Police and army bomb disposal teams need a wheeled robot with an arm that goes up to a suspect object in place of a person. It looks at the object, lifts or moves it, and can fire a water disruptor at it. It works in streets, car parks and buildings, in rain and mud, and rides in a van between calls. The operator needs to see the way ahead, the whole scene, the claw and the line of the barrel. Control is by radio, or by cable where radio is barred. One person must be able to stop every drive at the robot, and crews must change batteries on site.

About 25 a year are built. It is a premium product, but parts that get damaged must be quick to replace. The maker is a special-vehicle firm that mills, turns, welds, cuts and folds sheet, prints plastics, paints and wires. It buys in castings, mouldings, forgings, extrusions, gears, circuit boards and surface treatment.

| Need | Target or limit |
|---|---|
| Payload in the claw | 10 kg, held 1.2 m ahead of the front tyres on level ground |
| Reach, empty | 1.5 m ahead of the front tyres |
| Claw opening | 120 mm |
| Width; height with arm folded | 690 mm; 1,200 mm |
| Mass, ready for work | 100 kg |
| Ground clearance | 130 mm |
| Speed; ramp | 2.5 km/h; 20° |
| Supply and endurance | 24 V; 2 h at 250 W average |
| Temperature | -25 to 65 °C |
| Control cable carried | 60 m |
| Disruptor, supplied certified with its firing unit | 1.2 kg, barrel 26 mm, breech 38 mm with a 42 mm collar, impulse 25 N·s |

**Design reasoning**

**What tips it, and what turns it**

The hard case is 10 kg held 1.2 m ahead of the front tyres. With 400 mm tyres that is 1.4 m ahead of the front axle, so the payload alone gives 14 kg·m. The wrist, claw and disruptor, about 9 kg, add 11, and the rest of the arm about 3. The chassis has to answer 28 kg·m.

A turret would let the arm point sideways, but there the lever is only half the 580 mm track: 85 kg × 0.29 m = 25 kg·m. Forwards, over a 673 mm wheelbase, the same chassis gives about 43 kg·m. So there is no turret, and the whole vehicle turns to aim. A steered axle would also need room for its lock inside 690 mm, so the robot skids round.

**Batteries as ballast**

Two sealed 12 V, 33 Ah lead-acid blocks hold 24 × 33 = 792 Wh, about 594 of it at the 2-hour rate, against the 500 Wh asked. They stand at the very rear of their boxes, where 20 kg × 0.76 m = 15 kg·m of the righting moment comes from. A pack 10 kg lighter would give up 7.6 kg·m, half of the 15 in hand. I keep the lead and pay for it in total mass.

**Wheels and drive**

A spot turn at a friction of 0.8 puts 229 N on each tyre at 116.5 kg. The lengthwise share is 229 × 673/√(673² + 580²) = 173 N, or 346 N a side. One 350 W gearmotor a side gives 36 N·m, doubled by 12 and 24 tooth sprockets: 72/0.2 = 360 N. With the payload aboard the turn takes about 375 N, which draws on the 540 N peak. Above 116.5 × 360/346 = 121 kg an empty turn does so too. Four hub motors would need four gearboxes and brakes, so two 08B chains a side do the work.

The battery boxes leave no room for a through axle at the rear, so each hub, the front ones alike, runs on a fixed spindle welded into the rail. With all the weight on the front pair and the tyres dragged sideways at 0.8, a spindle sees 620 N × 76 mm + 496 N × 200 mm = 146 N·m on its 20 mm seat, 186 MPa of the 345 this steel has at that thickness. The seat's corner is drawn sharp: it needs a radius and a fatigue sum.

**An arm that folds over its own chassis**

The lower link is 800 mm long, pivots at the front and folds back over the deck. A telescopic forearm lies on top. A single straight boom of the same reach, folded back, would stand 1.1 m out behind the tyres.

Two equal 3,400 N screw actuators sit on the chassis. One turns the link. The other turns a bellcrank whose rod runs parallel to the link, so the forearm keeps its attitude while the shoulder moves. An actuator mounted at the elbow would put 4.4 kg more on the end of the link.

Forearm, wrist, camera head and payload load the elbow pin with 28 kg. Fully forward, the elbow is 525 mm ahead of the shoulder. The link needs about 165 N·m there, and the actuator gives 3,400 N × 79 mm = 270 N·m. Folded, the need is about 226 N·m and the lever has grown to 153 mm. The elbow needs about 250 N·m at full extension against 380. The wrist needs about 70 N·m against 92.

The forearm is a 49 mm tube sliding 250 mm in acetal guides inside a 65 mm tube, both 6061. Bending at the front guide, through the keyway, is about 30 MPa under the payload.

**Taking the shot**

An impulse of 25 N·s gives the 1.4 kg that slides 25²/(2 × 1.4) = 223 J. Bolted solid, the barrel would hammer the wrist, so it slides in two lined bushes and pulls a hydraulic damper. Over 100 mm that is about 2.3 kN.

The barrel lies 80 mm to one side. With the wrist pitched 60°, the shot twists the telescope with 2,300 × 0.08 × sin 60° = 160 N·m. A flat bronze key, clamped in a slit collar, carries this on 42 × 2.4 mm of flank at 68 MPa, of the 240 where 6061 yields. With the arm drawn out, the shot also bends the inner tube: 2,300 × 0.52 × sin 60° = 1,036 N·m, about 180 MPa. The elbow would see five times its actuator's rating. How much the arm's inertia takes up must be worked out before release, and pitch or extension limited for shots to suit.

**Claw, cameras and cable**

Two fingers, geared together by toothed sectors, carry padded vee jaws 50 mm wide. Each grips with at least 165 N, so a friction of 0.5 holds 165 N against the payload's 98; wet or muddy grip is to be tested.

Five cameras cover the scene from a pan-tilt head, the route, the wrist, the claw and the barrel. The head's tilt drives through a clutch set at 2.5 N·m, below the worm gear's 3 N·m peak.

The reel holds 70 m of 4.5 mm cable. A felt washer drags it, so it does not run loose.

**Making 25 a year**

No mould or casting tool pays at this number. The frame and link are S355 tube, sawn, drilled and welded, with laser-cut plates. Tubes that welding would seal get a 4 mm vent. Boxes and their lids are 5052 sheet, folded and welded. The plates and blocks of elbow and wrist and the wheel hubs are 6061, laser-cut, milled or turned. Saddles, wrist block, roll blocks and tool mount are also dowelled to their plates, with the holes reamed through both pieces together. The head housing, reel cover and slip ring cap are printed in PA12.

Gearmotors, actuators, bearings, chains, wheels, motor controllers, camera modules and the damper are bought.

**Wires and stopping**

Cables run outside the structure, tied down, with free loops at each joint. Slip rings serve the turning claw and the reel. The stop button has two contacts, one on each side of the coil circuit, and either one alone cuts every drive.

The elbow actuator's rear pin is a load cell, which weighs what the claw holds. From it, a tilt sensor and the joint angles, the controller refuses moves that would tip the robot.

**Assembly and service**

The frame is welded and painted first. Belly plate, electronics, drives, link, forearm, wrist, head and reel follow. The batteries go in last, and the bumper closes their bay. Four bolts free the bumper, and both battery boxes, once unplugged, then slide out rearward.

**Check against the brief**

- Payload at 1.2 m: met on estimated masses, 43 against 28 kg·m; to be tested on the weighed robot.
- Reach: met. The claw's axis gets 525 + 965 + 460 = 1,950 mm ahead of the shoulder, 1.7 m ahead of the tyres.
- Claw opening: met, about 135 mm at the upper lips.
- Width: 690 mm over the tyres as drawn, so missed with any bulge or welding error; narrower tyres must make room, as shorter spindles would take up the gap to the chains.
- Height: met with 2 mm to spare, and the aerial can be set a few millimetres lower in its clamps. The camera reaches 1,193 mm and the video aerial 1,198. Its tube is 220 mm long, for one of 240 would stand at 1,218; its range is to be tested.
- Mass: missed. The estimate is about 115 kg plus 2 kg of wire. Shedding 17 kg of chassis would cost 17 × 43/85 = 8.6 kg·m of righting moment, so would the buyer take 117 kg, with the chain covers and heavier batteries on top?
- Clearance: met, 145 mm under the chains at the wheel sprockets and 157 mm under the belly plate's lip.
- Speed: met, 41.5 rpm on 400 mm tyres, 3.1 km/h.
- Ramp: met for traction force, 391 N of the 720 available at 20°; tipping backward is estimated at 28° with the arm folded and is to be tested.
- Supply and endurance: 24 V, met; about 594 Wh against 500 at the 2-hour rate, to be tested, also in the cold. At -20 °C expect about half, 297 Wh: a miss there.
- Temperature: missed. The batteries bear only -20 to 50 °C. Blocks rated for -25 to 65 °C that still give 500 Wh at -25 must replace them, probably pure-lead ones, dearer and heavier. The boxes have room to spare only lengthwise, so the fit is still to be checked.
- Control cable: met, 70 m.
- Disruptor: it fits; what a pitched shot does to the arm is still to be worked out, and the damper is to be tested with live shots.
- Rain and mud: not shown. The electronics sit in sealed boxes and the linear actuators are IP65, but the wheel and roll gearmotors, the stop button and the isolator still need a rating.
- Quick repair: four nuts free a wheel, four screws a jaw; to be timed.
- Cost: not costed.

I accept some weak spots, but not the bare chains, the rubbing cables or the claw's strike. The chains run without guards. That can't stay, for they can take a finger: sheet covers must enclose them, within the 15 mm of ground clearance to spare. Still to be worked out is how they split to pass the hubs, whose flanges are wider than the chain round its sprocket, how they fit the 9 mm between front chains and tyres, and how they leave idlers and gearmotors their travel. The model that follows has neither the covers nor the new batteries yet; these, the other changes named here, the sum on a pitched shot and the buyer's answer on mass hold up its release. With a load out, the wheels may only creep. The head's cable loops brush the aerial mast when it pans right, so they must be rerouted or the pan limited. A shot may slip the camera tilt by a few degrees. With the forearm steeply down and drawn in and the wrist pitched down, the claw can strike the front cross tube. With a bomb in it that could kill, so the controller refuses any pose that brings the claw within 200 mm of the chassis or a tyre, and the operator sets more for an object that sticks out further. That rests on the controller alone; a mechanical stop is still to be worked out.

design.py (build123d, millimetres) builds the pieces and their assembly, and ends with product, the parts list, where each made piece names the folder of its shop programs. Its other words: bodies: what moves as one, the first standing still; joins: how the copies of a body hold; joints: a tree, each at 0 in the pose drawn; stops: copies that meet at the end of a range; loops: pins that close a linkage; couples: gears, screws, belts and cables; rolls: how it runs on the floor; cables: drawn only; order: each copy with the way it comes from, and how far; show: about six seconds of the product at work; along: threaded on before the wire is fixed; yearly: how many are made in a year; spec: the ratings, loads, sizes and flows of such a product; drives: what moves each axis; tools: tool points with their payload; harnesses: wires and cables with their ends, holds and runs, cut to length; tolerances: datums, sizes and fits that matter, by piece. Part 1 of 5:

FILE: design.py
"""Four-wheel bomb disposal robot. x to its right, y forward from the rear axle, z up."""
import math
from contextlib import contextmanager

from build123d import *


X, Y, Z = Vector(1, 0, 0), Vector(0, 1, 0), Vector(0, 0, 1)
SIDES = (-1, 1)
PITCH = {3: 0.5, 4: 0.7, 5: 0.8, 6: 1, 8: 1.25, 10: 1.5, 12: 1.75, 16: 2}
CORE = {3: 2.5, 4: 3.3, 5: 4.2, 6: 5, 8: 6.8, 10: 8.5, 12: 10.2, 16: 14}
CLEAR = {3: 3.4, 4: 4.5, 5: 5.5, 6: 6.6, 8: 9, 10: 11}
CIRCLIP = {8: (7.6, 0.9, 0.8), 12: (11.5, 1.1, 1), 15: (14.3, 1.1, 1), 16: (15.2, 1.1, 1), 25: (23.9, 1.3, 1.2)}  # DIN 471: groove, its width, ring
RIVET_HOLE, CLINCH_HOLE = {4: 6, 5: 7, 8: 11}, {4: 5.4, 5: 6.4}
PIN_PLAY, PIN_END, END_PLAY, SEAT_FIT, BUSH_FIT = 0.05, 3.5, 0.3, 0.02, 0.04
WELDED_PLAY, MACHINED_PLAY = 1.2, 0.8  # of a fork between the circlips of its pin
DOWEL_D, DOWEL_L, DOWEL_SEAT, LEAD_IN = 5, 12, 4.98, 0.5


def polar(radius, angle):
    return radius * math.cos(math.radians(angle)), radius * math.sin(math.radians(angle))


# Wheels: tyre 4.00-8, four M10 studs on a 100 mm circle
TYRE_R, TYRE_W, LUGS = 200, 110, 16
BEAD_R, RIM_R, RIM_W = 101, 112, 76
WHEELBASE, WHEEL_X, AXLE_Z = 673, 290, TYRE_R
STUDS = [polar(50, 45 + 90 * k) for k in range(4)]
HUB_BACK, HUB_FACE, HUB_NOSE, HUB_SEAT = -12, -2, 6, -76  # from the tyre's middle
AXLE_WASHER_T, SPINDLE_BORE = 5, (13, 48)
SPROCKET_BOLTS = [polar(31, 90 * k) for k in range(4)]

# Chain drive, 08B-1
CHAIN_PITCH, ROLLER, TOOTH_W = 12.7, 8.51, 7.2
DRIVE_TEETH, WHEEL_TEETH = 12, 24
DRIVE_Y, DRIVE_Z = 453, 256.5
AXLES = {"rear": (0, 197, 90), "front": (WHEELBASE, 217, 54)}  # y, the chain's plane, its links
GEARBOX_W, MOTOR_LEAD = 80, (0, 40, 134)
GEARBOX_BOLTS = [(y, z) for y in (-42, 42) for z in (-16, 36)]  # between and above the runs of the chains
MOTOR_TRAVEL = (-13, 1)  # along the front chain: 27 mm of chain, after which two links come out
IDLER_Y, IDLER_Z, IDLER_TRAVEL, IDLER_TEETH, IDLER_W, IDLER_SLEEVE_L = 144, 236, 75, 11, 9, 12
IDLER_X = AXLES["rear"][1] - IDLER_W / 2 - IDLER_SLEEVE_L - 2

# Frame of 25 x 50 x 2 tube
TUBE_W, TUBE_H, WALL = 25, 50, 2
LIGHT_WALL = 1.5  # of the tubes across the middle and the front, and of two short posts
FRAME_X = 182
INNER_X, RAIL_X = FRAME_X - TUBE_W, FRAME_X - TUBE_W / 2
RAIL_TOP, RAIL_BOTTOM = AXLE_Z + TUBE_H / 2, AXLE_Z - TUBE_H / 2
FRAME_REAR, FRAME_FRONT, BAY_FRONT = -215, 715, 310
REAR_POST_Y, REAR_BAR_TOP, FRONT_BAR_TOP = -133, 455, 386
UPPER_POST_X, UPPER_POST_Y, SHELF_Z, AERIAL_PLATE_Z = 157, -143, 725, 664
SHELF_T, PLATE_T, CHEEK_T = 4, 6, 8
BUMPER_X, BUMPER_Y = INNER_X - 4, FRAME_REAR + TUBE_W / 2
RAIL_END_T, BUMPER_BOLTS = 8, (-12, 12)
BELLY_T, BELLY_SCREWS, BELLY_LIP = 3, (-185, -60, 65, 265), 18
DECK_W, DECK_Z, DECK_T, DECK_SCREW_X, DECK_RAMP = 170, 368, 3, 60, 55
TOW_R, TOW_LEG, TOW_D = 22, 16, 8

# Battery boxes
BOX_X, BOX_Y, BOX_W, BOX_L, BOX_H, BOX_T = 82, 37, 140, 454, 169, 1.5
LID_SKIRT, LID_GAP, LID_SCREW_DROP, LID_SCREW_IN, VENT_IN = 20, 0.5, 7, 16, 16
GASKET_T, GASKET_SQUEEZED, GASKET_W = 6, 4, 7
LID_TOP = GASKET_SQUEEZED + BOX_T
PAD_T, PAD_SQUEEZED, PAD_R = 10, 7, 5
BATTERY, BATTERY_LEDGE, POLES, LUG_T = (130, 195, 158), 26, {"minus": (52, -78, 145), "plus": (52, 78, 145)}, 1
BATTERY_Y = BOX_T + PAD_SQUEEZED + (BATTERY[1] - BOX_L) / 2
STOP_W, STOP_L, STOP_H, FUSE_SCREW = 70, 60, 45, 27
STOP_Y = BATTERY_Y + (BATTERY[1] + STOP_L) / 2
PEG_X, PEG_L, PEG_HOLE, BUFFER_L = 45, 24, 9.5, 22
BOX_VENTS = [(x, z) for x in (-42, 0, 42) for z in (62, 148)]  # 400 mm2 in, and as much out
BOX_DRAIN_D, BOX_DRAIN_Y = 6, 200  # over the belly plate's windows
BOX_GLAND, BOX_GLAND_Z = 25, 120
HANDLE_SPAN, HANDLE_H, HANDLE_R, HANDLE_D, HANDLE_IN = 40, 13, 6, 3, 48

# Enclosure and what it holds
CASE_Y, CASE_Z, CASE_W, CASE_L, CASE_H = 195, 386, 176, 310, 138
CASE_MOUNTS = [(x, y) for x in (-66, 66) for y in (-110, 92)]
BOARD_Y, BOARD_W, BOARD_L, BOARD_T, BOARD_R, BOARD_LIFT = -81, 160, 134, 1.6, 3, 10
BOARD_HOLES = [(x, y) for x in (-74, 74) for y in (-61, 0, 61)] + [(0, 0)]
UNITS = {"Lift controller": (0, 20, 47), "Drive controller": (0, 78, 47), "Contactor": (-38, 131, 27), "Board fuse": (38, 140, FUSE_SCREW)}  # x, y, half span of the screws
HAND = {-1: "left", 1: "right"}
CASE_GLANDS = {  # thread, place, the way out
    **{f"{hand} {name}": (d, (s * CASE_W / 2, y, 66), X * s) for s, hand in HAND.items() for name, d, y in (("drive", 20, 70), ("battery", 16, 118))},
    "right lift": (16, (CASE_W / 2, 10, 66), X), "left lift": (16, (-42, -CASE_L / 2, 108), -Y), "link": (16, (CASE_W / 2, -95, 66), X),
    "arm": (32, (-52, CASE_L / 2, 98), Y), "camera": (12, (-CASE_W / 2, 10, 66), -X), "switches": (16, (CASE_W / 2, -45, 66), X),
    "key": (12, (CASE_W / 2, -70, 46), X), "load": (12, (CASE_W / 2, -120, 44), X)}
CASE_TIES = {"supply tie": (1, 42, 36, 2.9), "firing tie": (1, 40, 98, 3.8)}  # wall, y, z, the bundle
FIRING_AT, FIRING_SCREW, FIRING_SOCKET = (30, CASE_L / 2 - BOX_T, 100), 40, (-16, 0, 28)
LID_STUDS, STUD_FLANGE = ((70, -28), (34, -28)), 0.8
CASE_VENT, SWITCH_VENT = (20, -125), (0, 60)  # in the floors, where they also drain
RADIO_Y, RADIO = -8, (170, 70, 100)
RADIO_SCREWS = [(x, y) for x in (-65, 65) for y in (-22, 22)]
MODEM_X, MODEM_SCREW = 25, 37

# Switch box on the right flank, outboard of the arm's linkage and above the chains
SWITCH_X, SWITCH_Y, SWITCH_Z, SWITCH_W, SWITCH_L, SWITCH_H = 250, 310, 345, 100, 170, 90
OUTRIGGER_END, SWITCH_SCREWS = 290, [(x, y) for x in (-30, 22) for y in (-14, 14)]
STOP_AT, SWITCHES, SWITCH_HOLE = (22, -58), {"Isolator": (50, 48), "Charging socket": (8, 48), "Arming switch": (-28, 48)}, 22.3
SWITCH_GLANDS = {"isolator in": (16, (-SWITCH_W / 2, 62, 55), -X), "isolator out": (16, (-SWITCH_W / 2, 28, 55), -X), "switch box": (16, (-28, -SWITCH_L / 2, 50), -Y),
                 "key box": (12, (-28, -SWITCH_L / 2, 20), -Y)}
EARTH_BOLT = (174, SWITCH_Y - 10, SWITCH_Z)

# Lower link, bellcrank and elbow rod
SHOULDER_Y, SHOULDER_Z = 650, 443
LINK_L, LINK_RISE = 800, 26
DRIVE_CAMERA_AT = (52, -105)
BAR_X, BAR_W, BAR_H, BAR_L, BAR_END = 164, 20, 50, 500, 28
BEAM = 50
PIVOT_D, PIVOT_SEAT, PIVOT_HUB, PIVOT_FLANGE = 25, 32, 40, 3.5
LINK_HUB_X, LEVER_HUB_L, SHORT_HUB_L, ELBOW_HUB_L = 178, 77, 26, 82
CRANK_TUBE = (-93.5, 148)
ACCESSORY_U, CLIP_U, DOUBLER_BOLT = 232, 450, (15, 42)
CABLE_RAIL, CABLE_RAIL_X, CABLE_RAIL_V, CABLE_RAIL_L = 16, -72, -12, 280
CABLE_RAIL_DRAIN = 8  # from its welded foot, in the underside
LEVER_R, LEVER_ANGLE = 186, 135
ARM_R, ARM_ANGLE = 165, 97
CRANK_R, CRANK_ANGLE = 140, 2
EYE_W, FORK_GAP, BALL_W, CRANK_GAP = 28, 29, 21, 30
ROD_END_REACH, ELBOW_ROD_D = 40, 25
ELBOW_ROD_BORE, PIVOT_BORE = 13, 15
REST_U, REST_X, REST_W, REST_T, REST_BUFFER_L = 671, 30, 25, 5, 15

# Lift actuators
ACTUATOR_X, ANCHOR_Y, ANCHOR_Z = 126, -80, 462
LIFT_CLOSED, LIFT_STROKE, LIFT_TUBE, LIFT_ROD = 603, 305, 45, 28
GEAR_CASE, MOTOR_OFFSET, LIFT_LEAD = (20, 88), 70, (38, 38, 66)
KEEPER_T, KEEPER_SCREW, LOAD_PIN_HEAD = 3, 21, 25

# Forearm: w along it from the elbow, h above the elbow
FOREARM_DROP, FOREARM_H = 10.3, 95
OUTER_D, OUTER_WALL, OUTER_FROM, OUTER_TO = 65, 2.5, -212, 440
INNER_D, INNER_WALL, INNER_FROM, INNER_TO = 49, 4.5, 200, 815
COLLAR_SEAT, COLLAR_SEAT_L, PUSH_PIN_L, GUIDE_BUSH_L = 64, 60, 50, 66
SPIGOT_D = OUTER_D - 2 * OUTER_WALL - 0.2
EXTENSION, PUSH_PIN_W, GUIDE_W = (-200, 50), 345, 406
SPIGOT_SCREW, RING_L = 15, 30
KEY_W, KEY_L, KEY_H, KEY_TIP, KEYWAY, KEY_SEAT = 8, 50, 24, 21.8, (8.1, 3), 8.02
KEY_FLANK = KEY_L - KEY_W
COLLAR_EAR, COLLAR_TOP, KEY_SCREW_R, KEY_SCREWS = 18, 46, 40, (-13, 13)
SADDLE_X, SADDLE_T, SADDLES, SADDLE_SCREWS, CAP_SCREW_X, CAP_EAR = 45, 30, (-35, 70), (-24, -37), 38.5, 25
ELBOW_T = 8
SADDLE_DOWEL = (-9, sum(SADDLE_SCREWS) / 2)
HORN_SCREWS = (-155, -125, -95)
TIE_T, TUBE_TIES = 1.8, {"tail": (-176, 11), "tube": (160, 17), "tube end": (230, 17)}  # w, the small loop
HORN_TIE, FORK_TIE, NOSE_TIE = (-63, 95), (-160, 0), (75, 11)  # places of cable ties

# Wrist: a forward of its pivot, b above it
WRIST_W, WRIST_BLOCK_X, WRIST_BLOCK_B, WRIST_BLOCK = 915, 34.5, 33, (-150, -100)
FORK_SCREWS = [(a, b) for a in (-140, -110) for b in (-22, 22)]
WRIST_BOLTS = (-136, -114)
FORK_DOWELS = [(sum(WRIST_BLOCK) / 2, b) for b in (-22, 22)]
PITCH_LEVER, PITCH_ANCHOR, PITCH_CLOSED, PITCH_STROKE, PITCH_SPACER = 70, -230, 194, 100, 15
PITCH_MOTOR_X = -90
NOSE_X, SHELF_B, SHELF_SCREWS = 25, 52, (190, 276)
SHELF_A = sum(SHELF_SCREWS) / 2
ROLL_A, ROLL_BOTTOM, ROLL_TOP, ROLL_BLOCK_T, ROLL_SCREW, CAP_SCREW = 460, -19, 43, 14, 24, 22
ROLL_MIDDLE = (ROLL_BOTTOM + ROLL_TOP) / 2
ROLL_D, ROLL_KEY, ROLL_KEY_L, ROLL_KEYWAY, ROLL_HUB_KEYWAY = 15, 5, 20, 3, 2.3  # key and keyway depths to DIN 6885
ROLL_KEY_SEAT = ROLL_D / 2 - ROLL_KEYWAY
ROLL_DOWEL, CAP_GLAND, GROMMET = 14, (22, 0, 14), (12, 8)
WRIST_CAMERA_A, SIGHT_A, SIGHT_SCREWS, SIGHT_POST, SIGHT_BAR = 103, 120, (-5, 25), (-15, 123), 12
TOOL_X, TOOL_B, TOOL_A, TOOL_REAR, TOOL_L, BARREL_D, BREECH_D, BREECH_L = -80, 6, 385, 166, 40, 26, 38, 115
TOOL_BARS, TOOL_SCREW, TOOL_BAR_T = (ROLL_MIDDLE - 26, ROLL_MIDDLE + 26), 13, 12
BARREL_SEAT, BARREL_BUSH_L = 30, 15
RECOIL, DAMPER_X, DAMPER_NOSE, CLAMP_L, CLAMP_SLIT, CLAMP_SCREW = 100, 33, 20, 20, 3.2, (-18, -24.5, 0)
DAMPER_ROD_L = TOOL_A + TOOL_L / 2 - TOOL_REAR - BREECH_L
SMALL_CAMERA, LENS_Z, SMALL_CAMERA_SOCKET = 42, 24, (12, -27, 24)
SMALL_CAMERA_SCREW, CLAW_CAMERA_AT, CLAW_CAMERA_DOWN = 10, (102, -2), 27

# Gripper
FLANGE_B, FINGER_X, FINGER_B = -28, 40, -56
FLANGE_SCREWS = [polar(20, a) for a in (22, 158, 202, 338)]
KNUCKLE, FINGER_L = (30, -49), 152
JAW_SCREWS = ((-4, 31 - FINGER_L), (-8, 10 - FINGER_L))
FINGER_T, PALM_T, JAW_T, JAW_CHEEK_T = 4, 25, 26, 8
JAW_VEE, JAW_PAD = ((-24, 42), (-16, 20, 5.5), (-29, 0)), (21, 49, 3)  # the lower lip turns in, under what it holds
SECTOR_MODULE, SECTOR_TEETH = 2.5, 32
GRIP_CLOSED, GRIP_STROKE = 132, 50

# Camera head
PAN_X, PAN_Y, HEAD_PLATE_Z, HEAD_Z = 47, -212, 988, 1002
HEAD_PLATE_T, PAN_DOWEL, PAN_BEARING = 8, (0, 9.6), 18
HEAD_SHAFT, HEAD_FLATS, PAN_SLOT, PAN_LOCK_Z = 6, 4, 4.1, 35
HEAD_W, HEAD_L, HEAD_H, HEAD_WALL, HEAD_OFFSET, HEAD_BASE_T = 76, 110, 91, 3, 10, 4
SEAM = 0.8
HEAD_SCREWS = [(HEAD_OFFSET + x, y) for x in (-31, 31) for y in (-48, 48)]
WORM_SCREWS = [(x, y) for x in (-11, 11) for y in (-11, 11)]
PAN_BOSS_H, TILT_Z, TILT_DOWN, YOKE_H, YOKE_SCREW, PLATFORM_T, HEAD_PLUG_Z, HEAD_PLUG_L = 36, 38, 12, 70, 20, 4, 50, 70
YOKE_X, YOKE_W = HEAD_W / 2 + 2, 30
CLUTCH_D, CLUTCH_SCREW, CLUTCH_FOOT, CLUTCH_SPRING_H = 20, -14.5, -20, 2.4
CAMERA, CAMERA_WALL, CAMERA_L, CAMERA_MITRE, CAMERA_SCREWS, CAMERA_BACK = 55, 2, 222, 25, (110, 150), -130
CAMERA_ROOM = CAMERA - 2 * CAMERA_WALL - 0.3
MODULE_SCREWS = [(x, y) for x in (-18, 18) for y in (-18, 18)]
SOCKET_SCREWS, SOCKET_FLANGE_T = [(x, y) for x in (-10, 10) for y in (-10, 10)], 0.8
LAMP_AT, LAMP_AXIS = (-37, -42), (-38, 5)

# Reel, tether guide and aerials
REEL_X, REEL_Y, REEL_Z, REEL_D = -160, -70, 867, 220
DRUM_D, DRUM, FLANGE_T, COVER_H = 56, (8, 112), 3, 24
REEL_SCREWS = [polar(22, 90 * k) for k in range(4)]
CRANK_BOLT = polar(88, -80)
TETHER_D, TETHER_SLOT, TETHER_CLAMP, TETHER_CLAMP_H = 4.5, ((-26, 31), (-6, 37)), (28, 46), 9.5
TETHER_SCREWS, CLINCH_STUD_L = [(0, -9), (0, 9)], 20
DRAG_D, DRAG_BORE, DRAG_T = 72, 56, 3
EYE_AT, EYE_SEAT, EYE_L = (-32, 42, 0), 14, 22
STAY_X, STAY_Y, STAY_RISE, STAY_L, STAY_D, STAY_SEAT, STAY_FOOT_H, STAY_SCREWS = -202, -178, 36, 310, 12, 24, 25, (34, 52)
STAY_PIN, GUIDE_PINS = 14, (7, 18)  # from the mouth of each seat to the cross screws
MAST_X, MAST_Y, MAST_TOP, MAST = -165, -270, 940, 20
MAST_SCREWS, U_BOLTS, U_BOLT_R, U_BOLT_LEG, BRACKET_T = (900, 926), (992, 1030), 19, 42, 8
RADOME_D, RADOME_Z, RADOME_L = 33, 974, 220
RADOME_OUT = 18  # from the mast: the aerial stands above the tether and outside the camera head's sweep
WHIP_X, WHIP_Y = 170, -180


def with_sensor(axis, supply=None):
    return f"+5V_{supply or axis}", f"{axis}_POS", "GND"


def with_motor(axis, supply=None):
    return f"{axis}_A", f"{axis}_B", *with_sensor(axis, supply)


def with_video(view, last="GND"):
    return f"+12V_{view}", "GND", f"{view}_VIDEO", last


# Sockets of the control board: housing, x, y, turn
RUN, COILS, ARMED, CHARGE = "+24V_RUN", "+24V_COILS", "+24V_ARMED", "+24V_CHARGE"
ARM_VIEWS = {"head camera": with_video("HEAD", "HEAD_ZOOM"), "wrist camera": with_video("WRIST", "WRIST_ZOOM"), "sight camera": with_video("SIGHT"),
             "claw camera": with_video("CLAW"), "lamp": ("+12V_LAMP", "LAMP")}
BOARD_PLUGS = {
    "supply": ("JST VH 2", 61, 58, 0, ("+24V", "GND")), "stop": ("Micro-Fit 2x3", 45, 57, 180, (CHARGE, "STOP_RETURN", COILS, "GND", "STOP_FEED")),
    "contactor": ("SPOX 2", 32, 58, 0, (COILS, "COIL")),
    **{f"{hand} brake": ("JST XH 2", x, 58, 0, (COILS, "BRAKE")) for hand, x in (("right", 22), ("left", 11))},
    "elbow": ("SPOX 3", -2, 58, 0, with_sensor("ELBOW")), "shoulder": ("JST XH 3", -16, 58, 0, with_sensor("SHOULDER")),
    **{f"{name} signal": ("JST PH 3", x, 58, 0, ("MOTOR_SERIAL", "MOTOR_REPLY", "GND")) for name, x in (("drive", -29), ("lift", -41))},
    "link": ("JST XH 6", 34, -8, 0, ("+12V_LINK", "GND", "LINK_A", "LINK_B", "VIDEO", "GND")), "drive camera": ("JST XH 4", -42, -6, 0, with_video("DRIVE")),
    "views": ("JST PHD 2x9", -68, 18, 90, sum(ARM_VIEWS.values(), ())), "load": ("JST GH 3", 56, -30, 0, with_sensor("LOAD")),
    "key": ("JST PH 2", 52, -10, 0, ("KEY_FEED", ARMED)), "firing": ("Nano-Fit 2x2", 21, -23, 0, ("+24V_FIRING", "GND", "LINK_A", "LINK_B")),
    "extension": ("JST VH 5", -53, -54, 0, with_motor("EXT")), "pitch": ("JST XH 5", -31, -54, 0, with_motor("PITCH")),
    "roll": ("JST PH 5", -10, -54, 0, with_motor("ROLL")), "grip": ("Micro-Fit 1x5", 13, -54, 0, with_motor("GRIP")),
    "head": ("JST XH 8", 46, -54, 0, ("PAN_A", "PAN_B", "TILT_A", "TILT_B", "+5V_HEAD", "PAN_POS", "TILT_POS", "GND")),
}


# Features shared by the pieces

def aim(at, way=Z, across=None):
    """A place whose z points along way."""
    return Plane(origin=at, z_dir=way, x_dir=across).location


def boss(d, length, at=(0, 0, 0), way=Z, mode=Mode.ADD):
    with Locations(aim(at, way)):
        Cylinder(d / 2, length, align=(Align.CENTER, Align.CENTER, Align.MIN), mode=mode)


def hole(d, depth, at=(0, 0, 0), way=Z):
    boss(d, depth, at, way, Mode.SUBTRACT)


def holes(d, *points):
    """Through holes along z."""
    with Locations(*points):
        Cylinder(d / 2, 400, mode=Mode.SUBTRACT)


def blind_hole(d, depth, way):
    """From the origin; it ends in the drill's point."""
    with Locations(aim((0, 0, 0), way)):
        add(revolve(half_section((0, 0), (d / 2, 0), (d / 2, depth), (0, depth + 0.3 * d)), Axis.Z, mode=Mode.PRIVATE), mode=Mode.SUBTRACT)


def blind_tap(d, depth, at, way):
    hole(d, depth, at, way)
    hole(CORE[d], depth + 3 * PITCH[d], at, way)


def dowel_hole(at, way):
    with Locations(at):
        blind_hole(DOWEL_SEAT, DOWEL_L / 2 + 2, way)


def lead_in(d, z):
    """Chamfers the mouth of a bore on the axis, in a face that looks up."""
    with Locations((0, 0, z - LEAD_IN / 2)):
        Cone(d / 2, d / 2 + LEAD_IN, LEAD_IN, mode=Mode.SUBTRACT)


def block(xs, ys, zs, mode=Mode.ADD):
    with Locations((sum(xs) / 2, sum(ys) / 2, sum(zs) / 2)):
        Box(abs(xs[1] - xs[0]), abs(ys[1] - ys[0]), abs(zs[1] - zs[0]), mode=mode)


def about(size):
    return -size / 2, size / 2


def outline(*corners):
    """A polygon; a corner's third number is its radius."""
    with BuildSketch() as sketch:
        with BuildLine():
            Polyline(*[c[:2] for c in corners], close=True)
        make_face()
        for corner in corners:
            if len(corner) > 2:
                fillet(sketch.vertices().sort_by_distance((*corner[:2], 0))[0], corner[2])
    face = sketch.face()
    return face if face.normal_at().Z > 0 else -face


def rounded(w, h, r, at=(0, 0)):
    with BuildSketch() as sketch:
        with Locations(at):
            RectangleRounded(w, h, r)
    return sketch.face()


def hexagon(flats):
    with BuildSketch() as sketch:
        RegularPolygon(flats / 2, 6, major_radius=False)
    return sketch.face()


def lobes(*circles):
    """The outline of a belt laid anticlockwise round circles (x, y, r); a negative r is a hollow, 0 a corner."""
    runs = []
    for (x0, y0, r0), (x1, y1, r1) in zip(circles, circles[1:] + circles[:1]):
        span = Vector(x1 - x0, y1 - y0)
        out = span.normalized().rotate(Axis.Z, -math.degrees(math.acos((r0 - r1) / span.length)))
        runs.append((Vector(x0, y0) + out * r0, Vector(x1, y1) + out * r1))
    with BuildSketch() as sketch:
        with BuildLine():
            for (start, end), (onward, _) in zip(runs, runs[1:] + runs[:1]):
                Line(start, end)
                if (onward - end).length > 1e-6:
                    TangentArc(end, onward, tangent=end - start)
        make_face()
    face = sketch.face()
    return face if face.normal_at().Z > 0 else -face


def slot(a, b, width):
    return lobes((*a, width / 2), (*b, width / 2))


def half_section(*corners):
    """The section (radius, z) of a round piece."""
    return Plane.XZ * outline(*corners)


def across_y(y):
    """A sketch plane at y whose own x and y are x and z."""
    return Plane.XZ.offset(-y)


def box_section(w, h, wall=WALL):
    return rounded(w, h, wall + 1) - rounded(w - 2 * wall, h - 2 * wall, 1)


def sleeve_section(outside, bore, length, edge=0.5):
    """A plain sleeve with all four edges broken."""
    a, b = bore / 2, outside / 2
    return half_section((a + edge, 0), (b - edge, 0), (b, edge), (b, length - edge), (b - edge, length), (a + edge, length), (a, length - edge), (a, edge))


def groove(d, z, r=None):
    """The corners of a circlip groove that starts at z."""
    floor, width, _ = CIRCLIP[d]
    return (r or d / 2, z), (floor / 2, z), (floor / 2, z + width), (r or d / 2, z + width)


def channel(w, h, t):
    """The section of a bent U, inside radius t."""
    a = w / 2
    return outline((-a, h), (-a, 0, 2 * t), (a, 0, 2 * t), (a, h), (a - t, h), (a - t, t, t), (t - a, t, t), (t - a, h))


def tray(w, length, h, t):
    """A sheet with four walls folded up and relieved corners."""
    relief, gap = 3 * t, t + 0.2
    extrude(Plane.XZ * channel(w, h, t), length / 2 - relief, both=True)
    extrude(Plane.YZ * channel(length, h, t), w / 2 - relief, both=True)
    for s in SIDES:
        block((s * w / 2, s * (w / 2 - t)), about(length - 2 * gap), (relief, h))
        block(about(w - 2 * gap), (s * length / 2, s * (length / 2 - t)), (relief, h))


def vent(at, way):
    """Lets the air out of a tube that welding closes."""
    hole(4, WALL + 1, at, way)


def socket(d, at, out, length=6):
    """The collar of a round connector on a bought unit."""
    boss(d, length, at, out)
    hole(d - 2.5, length - 1, Vector(at) + out * length, -out)

# Frame

def make_side_rail():
    with BuildPart() as rail:
        extrude(Plane.XY.offset(RAIL_END_T) * box_section(TUBE_W, TUBE_H), FRAME_FRONT - FRAME_REAR - RAIL_END_T)
        for y in (0, WHEELBASE):
            hole(25, TUBE_W, (-TUBE_W / 2, 0, y - FRAME_REAR), X)
        for y in BELLY_SCREWS:
            hole(RIVET_HOLE[5], WALL, (0, TUBE_H / 2, y - FRAME_REAR), -Y)
    return rail.part


def make_cross_tube():
    with BuildPart() as tube:
        extrude(box_section(TUBE_W, TUBE_H, LIGHT_WALL), INNER_X, both=True)
        vent((0, -TUBE_H / 2, 0), Y)
    return tube.part


def make_rail_end():
    with BuildPart() as plate:
        extrude(rounded(TUBE_W, TUBE_H, 3), RAIL_END_T)
        holes(8, *[(0, z) for z in BUMPER_BOLTS])
    return plate.part


def peg_holes(face):
    """For the pegs of both battery boxes."""
    for s in SIDES:
        for t in SIDES:
            hole(PEG_HOLE, WALL, (face * TUBE_W / 2, 0, s * BOX_X + t * PEG_X), X * -face)


def make_bumper():
    with BuildPart() as tube:  # four bolts from behind free it, and with it the battery boxes
        extrude(box_section(TUBE_W, TUBE_H), BUMPER_X, both=True)
        peg_holes(1)
    return tube.part


def make_bumper_lug():
    with BuildPart() as lug:
        extrude(rounded(55, 42, 6, (TUBE_W / 2 - 27.5, 0)), PLATE_T)
        holes(CLEAR[8], *[(0, z) for z in BUMPER_BOLTS])
    return lug.part


def make_box_divider():
    a, b = TUBE_W / 2, TUBE_H / 2
    with BuildPart() as plate:
        extrude(outline((0, b), (a, b), (a, 0), (62, 10, 4), (62, 76, 3), (0, b + 4)), 3)
    return plate.part


def make_outrigger_post():
    return post(TUBE_W, TUBE_W, SWITCH_Z - TUBE_W - RAIL_TOP, LIGHT_WALL)


def make_outrigger():
    with BuildPart() as tube:  # it carries the switch box
        extrude(box_section(TUBE_H, TUBE_W), OUTRIGGER_END - INNER_X)
        for x, y in (*SWITCH_SCREWS, (EARTH_BOLT[0] - SWITCH_X, EARTH_BOLT[1] - SWITCH_Y)):
            hole(RIVET_HOLE[5], WALL, (y, TUBE_W / 2, SWITCH_X + x - INNER_X), -Y)
    return tube.part


def make_middle_tube():
    with BuildPart() as tube:
        extrude(box_section(TUBE_W, TUBE_H, LIGHT_WALL), INNER_X, both=True)
        for s in SIDES:
            hole(RIVET_HOLE[5], WALL, (TUBE_W / 2, 0, s * DECK_SCREW_X), -X)
            hole(RIVET_HOLE[5], WALL, (-TUBE_W / 2, 0, s * BOX_X), X)
        peg_holes(-1)
    return tube.part


def post(w, h, length, wall=WALL):
    with BuildPart() as tube:
        extrude(box_section(w, h, wall), length)
        vent((0, h / 2, 20), -Y)
    return tube.part


def make_rear_post():
    return post(TUBE_W, TUBE_H, REAR_BAR_TOP - TUBE_W - RAIL_TOP)


def make_front_post():
    return post(TUBE_W, TUBE_H, FRONT_BAR_TOP - TUBE_W - RAIL_TOP)


def make_reel_post():
    return post(TUBE_W, TUBE_W, SHELF_Z - REAR_BAR_TOP)


def make_aerial_post():
    return post(TUBE_W, TUBE_W, AERIAL_PLATE_Z - REAR_BAR_TOP, LIGHT_WALL)


def make_rear_crossbar():
    with BuildPart() as tube:
        extrude(box_section(TUBE_H, TUBE_W), FRAME_X, both=True)
        for s in SIDES:
            hole(RIVET_HOLE[5], WALL, (TUBE_H / 2, 0, s * DECK_SCREW_X), -X)
            hole(RIVET_HOLE[4], WALL, (0, TUBE_W / 2, MODEM_X + s * MODEM_SCREW), -Y)
    return tube.part


def make_front_crossbar():
    with BuildPart() as tube:
        extrude(box_section(TUBE_H, TUBE_W, LIGHT_WALL), FRAME_X, both=True)
        vent((0, -TUBE_W / 2, 0), Y)
    return tube.part


def make_shoulder_cheek():
    with BuildPart() as cheek:
        extrude(lobes((0, 0, 25), (-15, -145, 5), (60, -145, 5), (60, -45, 5), (35, -30, -10)), CHEEK_T)
        holes(PIVOT_D, (0, 0))
        hole(4, 26, (0, 0, CHEEK_T / 2), Y)  # a set screw keeps the pin from turning
        holes(CLEAR[4], *[Vector(DRIVE_CAMERA_AT) + Y * s * SMALL_CAMERA_SCREW for s in SIDES])  # for the drive camera
    return cheek.part


def make_motor_plate():
    back, forward = MOTOR_TRAVEL
    with BuildPart() as plate:
        extrude(outline((back - 55, -54, 5), (56, -54, 5), (56, 49, 8), (back - 55, 49, 8)), 5)
        extrude(slot((back / 2, 2), (back / 2, 60), 42), 5, mode=Mode.SUBTRACT)
        for y, z in GEARBOX_BOLTS:  # drawing the gearmotor back tightens the front chain
            extrude(slot((y + back, z), (y + forward, z), CLEAR[8]), 5, mode=Mode.SUBTRACT)
    return plate.part


def make_idler_tab():
    foot = RAIL_TOP - IDLER_Z
    with BuildPart() as tab:  # raising the idler tightens the rear chain, by more than two links
        extrude(lobes((-20, foot, 0), (20, foot, 0), (0, IDLER_TRAVEL, 15)), CHEEK_T)
        extrude(slot((0, 0), (0, IDLER_TRAVEL), CLEAR[10]), CHEEK_T, mode=Mode.SUBTRACT)
    return tab.part


def make_actuator_lug():
    face, top = REAR_POST_Y + TUBE_H / 2 - ANCHOR_Y, REAR_BAR_TOP - ANCHOR_Z
    with BuildPart() as lug:
        extrude(lobes((0, 0, 15), (face - 14, top + 8, 4), (face - 18, top, 0), (face, top, 0), (face, top - 21, 0)), PLATE_T)
        holes(12, (0, 0))
        holes(5, (-KEEPER_SCREW, 0))  # for the load pin's keeper
    return lug.part


def solid_wheel_spindle():
    root, end = INNER_X - WHEEL_X, HUB_NOSE - 0.5
    with BuildPart() as spindle:
        revolve(half_section((0, root), (11.95, root), (12.45, root + 0.5), (12.45, HUB_SEAT), (10, HUB_SEAT), (10, end - 0.5), (9.5, end),
                             (6, end), (6, end + 20.8), (4.8, end + 22), (0, end + 22)), Axis.Z)
    return spindle.part


def make_wheel_spindle():
    with BuildPart() as spindle:
        add(solid_wheel_spindle())
        with Locations((0, 0, INNER_X - WHEEL_X)):
            blind_hole(*SPINDLE_BORE, Z)
    return spindle.part


def hairpin(radius, leg, d):
    with BuildPart() as rod:
        with BuildLine() as path:
            Line((radius, -leg), (radius, 0))
            ThreePointArc((radius, 0), (0, radius), (-radius, 0))
            Line((-radius, 0), (-radius, -leg))
        with BuildSketch(Plane(origin=(radius, -leg, 0), z_dir=Y)):
            Circle(d / 2)
        sweep(path=path.wire())
    return rod.part


def make_tow_eye():
    return hairpin(TOW_R, TOW_LEG, TOW_D)


def make_reel_shelf():
    with BuildPart() as shelf:
        extrude(outline((-222, -165, 6), (MAST_X - 21, -165, 4), (MAST_X - 21, MAST_Y - 16, 6), (MAST_X + 21, MAST_Y - 16, 6),
                        (-118, -120, 6), (-140, -15, 6), (-222, -15, 6)), SHELF_T)
        holes(CLEAR[6], *[(STAY_X, STAY_Y + y) for y in STAY_SCREWS])
        extrude(rounded(38, 70, 10, (-191, -62)), SHELF_T, mode=Mode.SUBTRACT)  # a window under the reel
    return shelf.part


def make_reel_stand():
    foot = SHELF_Z + SHELF_T - REEL_Z
    with BuildPart() as stand:
        extrude(lobes((0, 0, 44), (-60, foot, 0), (48, foot, 0)), 5)
        holes(20.2, (0, 0))
        holes(56, (-4, -88))
    return stand.part


def make_reel_spindle():
    with BuildPart() as spindle:
        revolve(half_section((4, -10), (9.5, -10), (10, -9.5), (10, DRUM[0]), (7.5, DRUM[0]), *groove(15, DRUM[1]), (7.5, DRUM[1] + 3.5),
                             (7, DRUM[1] + 4), (3, DRUM[1] + 4), (3, 70.6), (4, 70)), Axis.Z)
    return spindle.part


def make_aerial_mast():
    foot = SHELF_Z + SHELF_T
    with BuildPart() as mast:
        extrude(box_section(MAST, MAST), MAST_TOP - foot)
        for z in MAST_SCREWS:
            hole(RIVET_HOLE[5], WALL, (0, -MAST / 2, z - foot), Y)
        vent((0, MAST / 2, 10), -Y)
    return mast.part


def make_aerial_plate():
    with BuildPart() as plate:
        extrude(rounded(50, 85, 5, (165, -156)), 3)
        holes(CLEAR[10], (WHIP_X, WHIP_Y))
    return plate.part


def tube_plug(w, h):
    with BuildPart() as plug:  # its ribs, which the tube presses flat
        extrude(rounded(w, h, 3), 3)
        chamfer(plug.edges().group_by(Axis.Z)[-1], 1.5)
        extrude(rounded(w - 2 * WALL, h - 2 * WALL, 1) - rounded(w - 8, h - 8, 1), -7)
    return plug.part


def make_frame_plug():
    return tube_plug(TUBE_W, TUBE_H)


def make_bar_plug():
    return tube_plug(BAR_W, BAR_H)


def make_beam_plug():
    return tube_plug(BEAM, BEAM)


def make_belly_plate():
    rear, front, t = FRAME_REAR + 10, BAY_FRONT - 4, BELLY_T
    with BuildPart() as plate:  # the folded lip stiffens it under the batteries
        extrude(Plane.YZ * outline((rear, t - BELLY_LIP), (rear + t, t - BELLY_LIP), (rear + t, 0, t), (front, 0), (front, t), (rear, t, 2 * t)), FRAME_X - 2, both=True)
        holes(6.5, *[(s * RAIL_X, y) for s in SIDES for y in BELLY_SCREWS])
        for s in SIDES:
            for y, w, length in ((142, 116, 205), (-30, 80, 80), (-140, 80, 80)):  # windows
                extrude(rounded(w, length, 20, (s * BOX_X, y)), t, mode=Mode.SUBTRACT)
    return plate.part


def make_deck():
    rear, t, top, foot = REAR_POST_Y + TUBE_H / 2, DECK_T, REAR_BAR_TOP - 2, AXLE_Z - 14
    inner = DECK_RAMP + t * math.tan(math.pi / 8)
    with BuildPart() as deck:
        extrude(Plane.YZ * outline((rear, top), (rear, DECK_Z + DECK_RAMP, 4 + t), (rear + DECK_RAMP, DECK_Z, 4 + t), (BAY_FRONT, DECK_Z, 4), (BAY_FRONT, foot),
                                   (BAY_FRONT + t, foot), (BAY_FRONT + t, DECK_Z + t, 4 + t), (rear + inner, DECK_Z + t, 4), (rear + t, DECK_Z + inner, 4), (rear + t, top)), DECK_W / 2, both=True)
        for s in SIDES:
            hole(6.5, t, (s * DECK_SCREW_X, rear, REAR_BAR_TOP - TUBE_W / 2), Y)
            hole(6.5, t, (s * DECK_SCREW_X, BAY_FRONT, AXLE_Z), Y)
            extrude(across_y(BAY_FRONT) * rounded(80, 105, 12, (s * DECK_W / 2, 283)), t, dir=Y, mode=Mode.SUBTRACT)  # the battery leads pass here
        for y, length in ((70, 60), (215, 120)):  # windows under the enclosure
            extrude(Plane.XY.offset(DECK_Z) * rounded(70, length, 20, (0, y)), t, mode=Mode.SUBTRACT)
        for x, y in CASE_MOUNTS:
            hole(CLEAR[4], t, (x, CASE_Y + y, DECK_Z))
        for x, y in RADIO_SCREWS:
            hole(CLEAR[5], t, (x, RADIO_Y + y, DECK_Z))
    return deck.part


# Wheels and their drive

def make_tyre():
    half, bead = TYRE_W / 2, RIM_W / 2
    with BuildSketch(Plane.XZ) as carcass:
        with BuildLine():
            Polyline((RIM_R, bead), (BEAD_R, bead), (BEAD_R, -bead), (RIM_R, -bead))
            for s in SIDES:
                ThreePointArc((RIM_R, s * bead), (148, s * half), (179, s * 43))
            ThreePointArc((179, -43), (TYRE_R - 13, 0), (179, 43))
        make_face()
        with Locations((141, 0)):
            RectangleRounded(68, 88, 32, mode=Mode.SUBTRACT)
    with BuildSketch(Plane.XZ) as crown:
        with BuildLine():
            Polyline((TYRE_R - 7, half - 3), (152, half - 2), (173, 30), (181, 0), (173, -30), (152, 2 - half), (TYRE_R - 7, 3 - half))
            ThreePointArc((TYRE_R - 7, 3 - half), (TYRE_R, 0), (TYRE_R - 7, half - 3))
        make_face()
    bars = []
    for s in SIDES:
        with BuildPart() as lug:
            loft([Plane.YZ.offset(r) * outline((24 - w, -7 * s), (24 + w, -7 * s), (w - 6, 24 * s), (w - 26, 58 * s), (-w - 26, 58 * s), (-w - 6, 24 * s))
                  for r, w in ((140, 19), (TYRE_R + 1, 7))], ruled=True)
            revolve(crown.sketch.rotate(Axis.Z, -45), Axis.Z, 90, mode=Mode.INTERSECT)
        bars += [lug.part.rotate(Axis.Z, (k + s / 4) * 360 / LUGS) for k in range(LUGS)]
    with BuildPart() as tyre:
        revolve(carcass.sketch, Axis.Z)
        for s in SIDES:  # the moulded ring round the rim
            revolve(half_section((118, s * 40), (120, s * 47), (122.5, s * 48.6), (126, s * 46)), Axis.Z)
        add(bars)
    return tyre.part


def make_rim():
    bead = RIM_W / 2
    outer = [(27.7, 2), (78, 2, 6), (BEAD_R - 2, 20, 6), (BEAD_R - 2, bead + 2, 3), (RIM_R - 3, bead + 2), (RIM_R - 2, bead + 6), (RIM_R, bead + 6), (RIM_R, bead), (BEAD_R, bead), (BEAD_R, 19)]
    with BuildPart() as rim:
        revolve(half_section(*outer, (80, 0), *[(c[0], -c[1], *c[2:]) for c in reversed(outer)]), Axis.Z)
        holes(CLEAR[10], *STUDS)
        hole(8, 10, (BEAD_R - 6, 0, 28), X)
    return rim.part


def make_tyre_valve():
    with BuildPart() as valve:
        boss(8, 20, (BEAD_R - 0.1, 0, 28), -X)
        boss(9.5, 11, (BEAD_R - 20, 0, 28), -X)
    return valve.part


def hub(axle):
    seat = AXLES[axle][1] + TOOTH_W / 2 - WHEEL_X
    end, r = seat - 6.6, (42 - SEAT_FIT) / 2  # seats of two 6004 bearings
    with BuildPart() as part:
        revolve(half_section((21.5, end), (24.45, end), (24.95, end + 0.5), (24.95, seat), (38, seat), (38, seat + 11), (25, seat + 11), (25, HUB_BACK), (60, HUB_BACK),
                             (60, HUB_FACE - 1), (59, HUB_FACE), (27.5, HUB_FACE), (27.5, HUB_NOSE - 1), (26.5, HUB_NOSE), (21.5, HUB_NOSE), (r, HUB_NOSE - 0.5),
                             (r, HUB_NOSE - 12), (19, HUB_NOSE - 12), (19, HUB_SEAT + 12), (r, HUB_SEAT + 12), (r, end + 0.5)), Axis.Z)
        holes(10, *STUDS)
        for k in range(4):  # lightening holes
            hole(25, HUB_FACE - HUB_BACK, (*polar(43, 90 * k), HUB_BACK))
        for x, y in SPROCKET_BOLTS:
            hole(6, 11, (x, y, seat))
    return part.part


def make_front_hub():
    return hub("front")


def make_rear_hub():
    return hub("rear")


def spacer(outside, bore, length):
    with BuildPart() as part:
        revolve(sleeve_section(outside, bore, length, 0.3), Axis.Z)
    return part.part


def make_bearing_spacer():
    return spacer(25, 21, HUB_NOSE - HUB_SEAT - 24)


def make_axle_washer():
    return spacer(25, 12.5, AXLE_WASHER_T)


def make_idler_sleeve():
    return washer(10.2, 16, IDLER_SLEEVE_L)


def pitch_radius(teeth):
    return CHAIN_PITCH / 2 / math.sin(math.pi / teeth)


def sprocket_teeth(teeth):
    r = pitch_radius(teeth)
    gap = lobes((r, 0, ROLLER / 2 + 0.2), (r + 7, -7.5, 0), (r + 7, 7.5, 0))
    with BuildSketch() as sketch:
        Circle(r + 3.5)
        with PolarLocations(0, teeth):
            add(gap, mode=Mode.SUBTRACT)
    return sketch.face()


def make_wheel_sprocket():
    with BuildPart() as sprocket:
        extrude(sprocket_teeth(WHEEL_TEETH), TOOTH_W / 2, both=True)
        holes(50, (0, 0))
        holes(CLEAR[6], *SPROCKET_BOLTS)
    return sprocket.part


def make_drive_sprocket():
    with BuildPart() as sprocket:
        extrude(sprocket_teeth(DRIVE_TEETH), TOOTH_W / 2, both=True)
        boss(34, AXLES["front"][1] - AXLES["rear"][1], (0, 0, -TOOTH_W / 2))
        holes(20, (0, 0))
        block((0, 12.8), about(6), about(60), Mode.SUBTRACT)
    return sprocket.part


def make_idler_sprocket():
    with BuildPart() as sprocket:  # with its bearing's outer ring and seals
        extrude(sprocket_teeth(IDLER_TEETH), TOOTH_W / 2, both=True)
        Cylinder(15, IDLER_W)
        holes(16.5, (0, 0))
    return sprocket.part


def make_idler_inner_ring():
    return washer(10, 16.4, IDLER_W)


def chain_pins(axle):
    """The rollers (y, z) about the drive shaft, and the angle at which one lies on the wheel's sprocket."""
    y, _, links = AXLES[axle]
    centre = Vector(y - DRIVE_Y, AXLE_Z - DRIVE_Z)
    small, large = pitch_radius(DRIVE_TEETH), pitch_radius(WHEEL_TEETH)
    toward, spread = math.degrees(math.atan2(centre.Y, centre.X)), math.degrees(math.acos((small - large) / centre.length))
    on, off = toward + spread, toward - spread
    wrap_small, wrap_large = (360 - 2 * spread) * DRIVE_TEETH / 360, 2 * spread * WHEEL_TEETH / 360
    run = (links - wrap_small - wrap_large) / 2
    pins, phase = [], 0
    for k in range(links):
        s = k + (-on * DRIVE_TEETH / 360) % 1
        if s < wrap_small:
            pins.append(Vector(polar(small, on + s * 360 / DRIVE_TEETH)))
        elif (s := s - wrap_small) < run:
            pins.append(Vector(polar(small + (large - small) * s / run, off)) + centre * (s / run))
        elif (s := s - run) < wrap_large:
            phase = off + s * 360 / WHEEL_TEETH
            pins.append(centre + Vector(polar(large, phase)))
        else:
            left = 1 - (s - wrap_large) / run
            pins.append(Vector(polar(small + (large - small) * left, on)) + centre * left)
    return pins, phase


def chain(axle):
    pins = chain_pins(axle)[0]
    edges = []
    for s in SIDES:  # the side plates' waisted edges, outside and inside the loop
        waists = [(p + q) / 2 + (q - p).normalized().cross(Z) * 4.2 * s for p, q in zip(pins[-1:] + pins, pins)]
        with BuildLine() as edge:
            for pin, a, b in zip(pins, waists, waists[1:] + waists[:1]):
                ThreePointArc(a, pin + (b - a).normalized().cross(Z) * 5.9 * s, b)
        edges.append(edge.wire())
    with BuildPart() as loop:
        for z in (-7.5, 3.9):
            extrude(Plane.XY.offset(z) * Face(edges[1], [edges[0]]), 3.6, dir=Z)
        with Locations(*pins):
            Cylinder(ROLLER / 2, 7.8)
            Cylinder(2.2, 17)
    return loop.part


def make_front_chain():
    return chain("front")

def make_rear_chain():
    return chain("rear")


def make_drive_gearbox():
    with BuildPart() as case:
        extrude(Plane.YZ * outline((-83, -70, 25), (140, -70, 25), (140, 48), (-83, 48, 5)), GEARBOX_W / 2, both=True)
        extrude(Plane.XY.offset(42.5) * (rounded(90, 240, 1, (0, 28.5)) - rounded(GEARBOX_W - 2, 221, 1, (0, 28.5))), 1, mode=Mode.SUBTRACT)  # the cover's joint
        boss(44, 6, (0, -83, -5), -Y)
        hole(25.1, GEARBOX_W, (-GEARBOX_W / 2, 0, 0), X)
        for s in SIDES:
            for y, z in GEARBOX_BOLTS:
                hole(8, 16, (s * GEARBOX_W / 2, y, z), X * -s)
    return case.part


def make_drive_motor():
    with BuildPart() as motor:
        boss(76, 140, (0, -28, 88), Y)
        boss(70, 28, (0, -28, 88), -Y)  # the brake
        fillet(motor.edges().group_by(Axis.Y)[0], 6)
        boss(50, 44, (0, -28, 88), -Y)  # the encoder's cap
        for y in (10, 70):
            boss(79, 6, (0, y, 88), Y)
        extrude(across_y(106) * lobes((0, 88, 40), (-38, 48, 0), (38, 48, 0)), 34, dir=Y)
        boss(18, 12, MOTOR_LEAD, -Z)
    return motor.part


SHAFT_SHOULDER = AXLES["rear"][1] - TOOTH_W / 2
SHAFT_END = SHAFT_SHOULDER + 40


def make_drive_shaft():
    start = INNER_X - 3 - GEARBOX_W
    with BuildPart() as shaft:
        revolve(half_section((0, start), (12.5, start), (12.5, SHAFT_SHOULDER), (10, SHAFT_SHOULDER), (10, SHAFT_END - 1), (9.5, SHAFT_END - 0.5), (0, SHAFT_END - 0.5)), Axis.Z)
        extrude(Plane.YZ.offset(6.5) * slot((0, SHAFT_SHOULDER + 7), (0, SHAFT_END - 7), 6), 6, mode=Mode.SUBTRACT)
        hole(8, 20, (0, 0, SHAFT_END), -Z)
    return shaft.part


def key(size, length):
    with BuildPart() as part:
        extrude(Plane.YZ * slot((0, (size - length) / 2), (0, (length - size) / 2), size), size)
    return part.part


def make_drive_key():
    return key(6, 32)


# Batteries and electrics

def trough(w, length, h):
    """The floor and both ends of a box, whose sides are welded on all round."""
    extrude(Plane.YZ * channel(length, h, BOX_T), w / 2 - BOX_T, both=True)
    for s in SIDES:
        hole(CLINCH_HOLE[4], length, (s * (w / 2 - LID_SCREW_IN), -length / 2, h - LID_SCREW_DROP), Y)


def trough_side(length, h):
    a = length / 2
    extrude(outline((-a, 0, 2 * BOX_T), (a, 0, 2 * BOX_T), (a, h), (-a, h)), BOX_T)


def make_battery_box():
    with BuildPart() as box:
        trough(BOX_W, BOX_L, BOX_H)
        for s in SIDES:
            hole(CLINCH_HOLE[5], BOX_L, (s * PEG_X, -BOX_L / 2, TUBE_H / 2), Y)
        for x, z in BOX_VENTS:
            extrude(across_y(BOX_L / 2) * slot((x - 15, z), (x + 15, z), 4), BOX_T, dir=-Y, mode=Mode.SUBTRACT)
        hole(BOX_GLAND + 0.3, BOX_T, (0, BOX_L / 2, BOX_GLAND_Z), -Y)
        holes(BOX_DRAIN_D, *[(0, s * BOX_DRAIN_Y) for s in SIDES])
    return box.part


def make_battery_box_side():
    with BuildPart() as wall:
        trough_side(BOX_L, BOX_H)
    return wall.part


def lid(w, length):
    """Drawn open side up; its relieved corners lie outside the gasket's bond."""
    over = 2 * (BOX_T + LID_GAP)
    with BuildPart() as part:
        tray(w + over, length + over, LID_SKIRT, BOX_T)
        for s in SIDES:  # the screws come tight on the box, and their heads hold the lid down in these holes
            hole(7.4, length + over, (s * (w / 2 - LID_SCREW_IN), -(length + over) / 2, LID_TOP + LID_SCREW_DROP), Y)
    return part.part


def make_battery_lid():
    with BuildPart() as cover:
        add(lid(BOX_W, BOX_L))
        holes(CLEAR[5], (0, VENT_IN - BOX_L / 2))
    return cover.part


def make_vent_plug():
    with BuildPart() as plug:
        revolve(half_section((1, -5), (2.5, -5), (2.5, 0), (4.5, 0), (4.5, 2.5, 1.5), (1, 2.5)), Axis.Z)
    return plug.part


def gasket(w, length):
    with BuildPart() as frame:
        extrude(rounded(w, length, 1) - rounded(w - 2 * GASKET_W, length - 2 * GASKET_W, 3), GASKET_T)
    return frame.part


def make_battery_gasket():
    return gasket(BOX_W, BOX_L)


def make_enclosure_gasket():
    return gasket(CASE_W, CASE_L)


def make_lid_loop():
    a = HANDLE_SPAN / 2
    with BuildPart() as loop:
        with BuildLine() as path:
            FilletPolyline((a, 0), (a, HANDLE_H), (-a, HANDLE_H), (-a, 0), radius=HANDLE_R)
        with BuildSketch(Plane(origin=(a, 0, 0), z_dir=Y)):
            Circle(HANDLE_D / 2)
        sweep(path=path.wire())
    return loop.part


def make_battery():
    w, length, h = BATTERY
    with BuildPart() as battery:
        extrude(rounded(w, length, 5), h)
        block((BATTERY_LEDGE, w / 2), about(length), (POLES["plus"][2] - 3, h), Mode.SUBTRACT)  # both terminals look up from a ledge of the lid
        for at in POLES.values():
            boss(14, 3, at, -Z)
            hole(6, 10, at, -Z)
    return battery.part


def make_peg_sleeve():
    return washer(5.3, 8, PEG_L)


def rubber_buffer(length):
    with BuildPart() as buffer:
        boss(20, length)
        boss(5, 8, way=-Z)
    return buffer.part


def make_box_buffer():
    return rubber_buffer(BUFFER_L)


def make_battery_stop():
    with BuildPart() as stop:  # drawn open side up
        extrude(Plane.YZ * channel(STOP_L, STOP_H, DECK_T), STOP_W / 2, both=True)
        holes(CLINCH_HOLE[4], (-FUSE_SCREW, 0), (FUSE_SCREW, 0))
    return stop.part


def make_battery_pad():
    with BuildPart() as pad:
        extrude(rounded(110, 110, PAD_R), PAD_T)
    return pad.part


def make_enclosure():
    with BuildPart() as case:
        trough(CASE_W, CASE_L, CASE_H)
        holes(CLEAR[4], *CASE_MOUNTS)
        holes(CLEAR[5], CASE_VENT)
        holes(4.2, *[(x, BOARD_Y + y) for x, y in BOARD_HOLES])
        holes(CLINCH_HOLE[4], *[(x + s * span, y) for x, y, span in UNITS.values() for s in SIDES])
        for d, at, out in CASE_GLANDS.values():
            if out.Y:
                hole(d + 0.3, BOX_T, at, -out)
        for s in SIDES:
            hole(CLINCH_HOLE[4], BOX_T, Vector(FIRING_AT) + X * s * FIRING_SCREW, Y)
    return case.part


def enclosure_side(s):
    with BuildPart() as wall:
        trough_side(CASE_L, CASE_H)
        for d, (_, y, z), out in CASE_GLANDS.values():
            if out.X == s:
                holes(d + 0.3, (y, z))
    return wall.part


def make_left_enclosure_side():
    return enclosure_side(-1)


def make_right_enclosure_side():
    return enclosure_side(1)


def make_enclosure_lid():
    return lid(CASE_W, CASE_L)


def make_weld_stud():
    with BuildPart() as stud:
        boss(5.5, STUD_FLANGE)
        boss(4, 6)
    return stud.part


def make_switch_box():
    with BuildPart() as box:
        trough(SWITCH_W, SWITCH_L, SWITCH_H)
        holes(6, *SWITCH_SCREWS)
        holes(CLEAR[5], SWITCH_VENT)
        for d, at, out in SWITCH_GLANDS.values():
            if out.Y:
                hole(d + 0.3, BOX_T, at, -out)
    return box.part


def make_switch_box_back():
    with BuildPart() as wall:
        trough_side(SWITCH_L, SWITCH_H)
        for d, (_, y, z), out in SWITCH_GLANDS.values():
            if out.X:
                holes(d + 0.3, (y, z))
    return wall.part


def make_switch_panel():
    with BuildPart() as wall:
        trough_side(SWITCH_L, SWITCH_H)
        holes(SWITCH_HOLE, *SWITCHES.values())
    return wall.part


def make_switch_box_lid():
    with BuildPart() as cover:
        add(lid(SWITCH_W, SWITCH_L))
        holes(SWITCH_HOLE, (-STOP_AT[0], STOP_AT[1]))
    return cover.part


def make_switch_box_gasket():
    return gasket(SWITCH_W, SWITCH_L)


def make_tie_mount():
    with BuildPart() as mount:
        extrude(rounded(19, 19, 2), 1.5)
        block(about(5), about(10), (1.5, 5))
        block(about(5), about(6), (1.5, 3.5), Mode.SUBTRACT)
    return mount.part


def make_rubber_mount():
    with BuildPart() as mount:
        boss(15, CASE_Z - DECK_Z - DECK_T)
        hole(4, 4)
        hole(4, 4, (0, 0, CASE_Z - DECK_Z - DECK_T), -Z)
    return mount.part


def make_control_board():
    with BuildPart() as board:
        extrude(rounded(BOARD_W, BOARD_L, BOARD_R), BOARD_T)
        holes(3.2, *BOARD_HOLES)
    return board.part


def footed(span, length):
    """The foot plate of a unit with two M4 screws."""
    extrude(rounded(2 * span + 10, length, 3), 3)
    holes(CLEAR[4], (-span, 0), (span, 0))


def motor_controller():
    with BuildPart() as unit:
        footed(UNITS["Drive controller"][2], 52)
        block(about(80), about(52), (3, 14))
        block(about(72), (12, 26), (14, 26))  # power terminals
        block(about(20), (-26, -18), (14, 22))  # signal terminals
        for s in SIDES:  # the outputs' fuses
            block((s * 18, s * 37), (-24, -19), (14, 26))
        for k in range(9):
            block((9 * k - 37, 9 * k - 35), (-14, 8), (14, 24))
    return unit.part


def make_drive_controller():
    with BuildPart() as unit:
        add(motor_controller())
        for s in SIDES:  # the encoders' terminals
            block((s * 31, s * 40), (-14, 8), (14, 24))
    return unit.part


def make_lift_controller():
    return motor_controller()


def make_contactor():
    with BuildPart() as unit:
        footed(UNITS["Contactor"][2], 30)
        extrude(rounded(42, 36, 6), 36)
    return unit.part


def fuse_holder():
    with BuildPart() as unit:
        footed(FUSE_SCREW, 20)
        extrude(rounded(42, 20, 3), 20)
        block(about(18), about(8), (20, 30))
    return unit.part


def make_battery_fuse():
    return fuse_holder()


def make_board_fuse():
    return fuse_holder()


def make_stop_button():
    with BuildPart() as button:
        revolve(half_section((0, -13), (11, -13), (11, 0), (14.75, 0), (14.75, 11), (9, 11), (9, 20), (20, 20), (20, 39, 9.5), (0, 39)), Axis.Z)
    return button.part


def make_stop_contacts():
    with BuildPart() as contacts:
        extrude(Plane.XY.offset(-13) * rounded(29.5, 29.5, 2), -6)
        for s in SIDES:
            block((s * 0.2, s * 10.2), about(38), (-47, -19))
    return contacts.part


def make_isolator():
    with BuildPart() as switch:
        revolve(half_section((0, -30), (18, -30), (18, -BOX_T), (11, -BOX_T), (11, 12), (0, 12)), Axis.Z)
        extrude(Plane.XY.offset(12) * rounded(7, 21, 3), 22)
    return switch.part


def panel_unit(height):
    """A body for a 22 mm hole, with its bezel."""
    revolve(half_section((0, -24), (9, -24), (9, -12), (11, -12), (11, 0), (14.5, 0), (14.5, height, 2), (0, height)), Axis.Z)


def make_arming_switch():
    with BuildPart() as switch:  # with its key drawn out
        panel_unit(8)
        block(about(2), about(8), (2, 8), Mode.SUBTRACT)
    return switch.part


def make_charging_socket():
    with BuildPart() as inlet:  # with its cap on
        panel_unit(14)
    return inlet.part


def make_firing_unit():
    with BuildPart() as unit:
        footed(FIRING_SCREW, 30)
        extrude(rounded(64, 36, 3), 22)
        socket(9, Vector(FIRING_SOCKET) - Z * 6, Z)
    return unit.part


# Spanner size, height, thread below the panel's face, bore as tightened; the seal's holes for the single cables are one bore
GLANDS = {12: (15, 21, 7, 4.6), 16: (19, 23, 7, 7), 20: (25, 27, 8, 11.2), 25: (30, 30, 9, 13.2), 32: (36, 35, 9, 20.4)}
PANEL_NUTS = {12: (18, 5), 16: (22, 5), 20: (26, 6), 22: (27, 6), 25: (32, 6), 32: (41, 7)}


def make_gland(d):
    flats, height, tail, bore = GLANDS[d]
    with BuildPart() as gland:
        revolve(half_section((0, -tail), (d / 2, -tail), (d / 2, 10), (flats / 2 - 0.3, 10), (flats / 2 - 0.3, height, 4), (0, height)), Axis.Z)
        extrude(hexagon(flats), 6)
        extrude(Plane.XY.offset(10) * hexagon(flats), height - 16)
        holes(bore, (0, 0))
    return gland.part


def make_panel_nut(d):
    flats, height = PANEL_NUTS[d]
    with BuildPart() as nut:
        extrude(hexagon(flats), height)
        holes(d, (0, 0))
    return nut.part


RADIO_SOCKETS = {"board": (12, (RADIO[0] / 2 - 1.5, 0, 30), X), "aerial": (10, (-14, -RADIO[1] / 2, 88), -Y),
                 "modem": (9, (-48, -RADIO[1] / 2, 88), -Y), "tether": (9, (1.5 - RADIO[0] / 2, 0, 30), -X)}
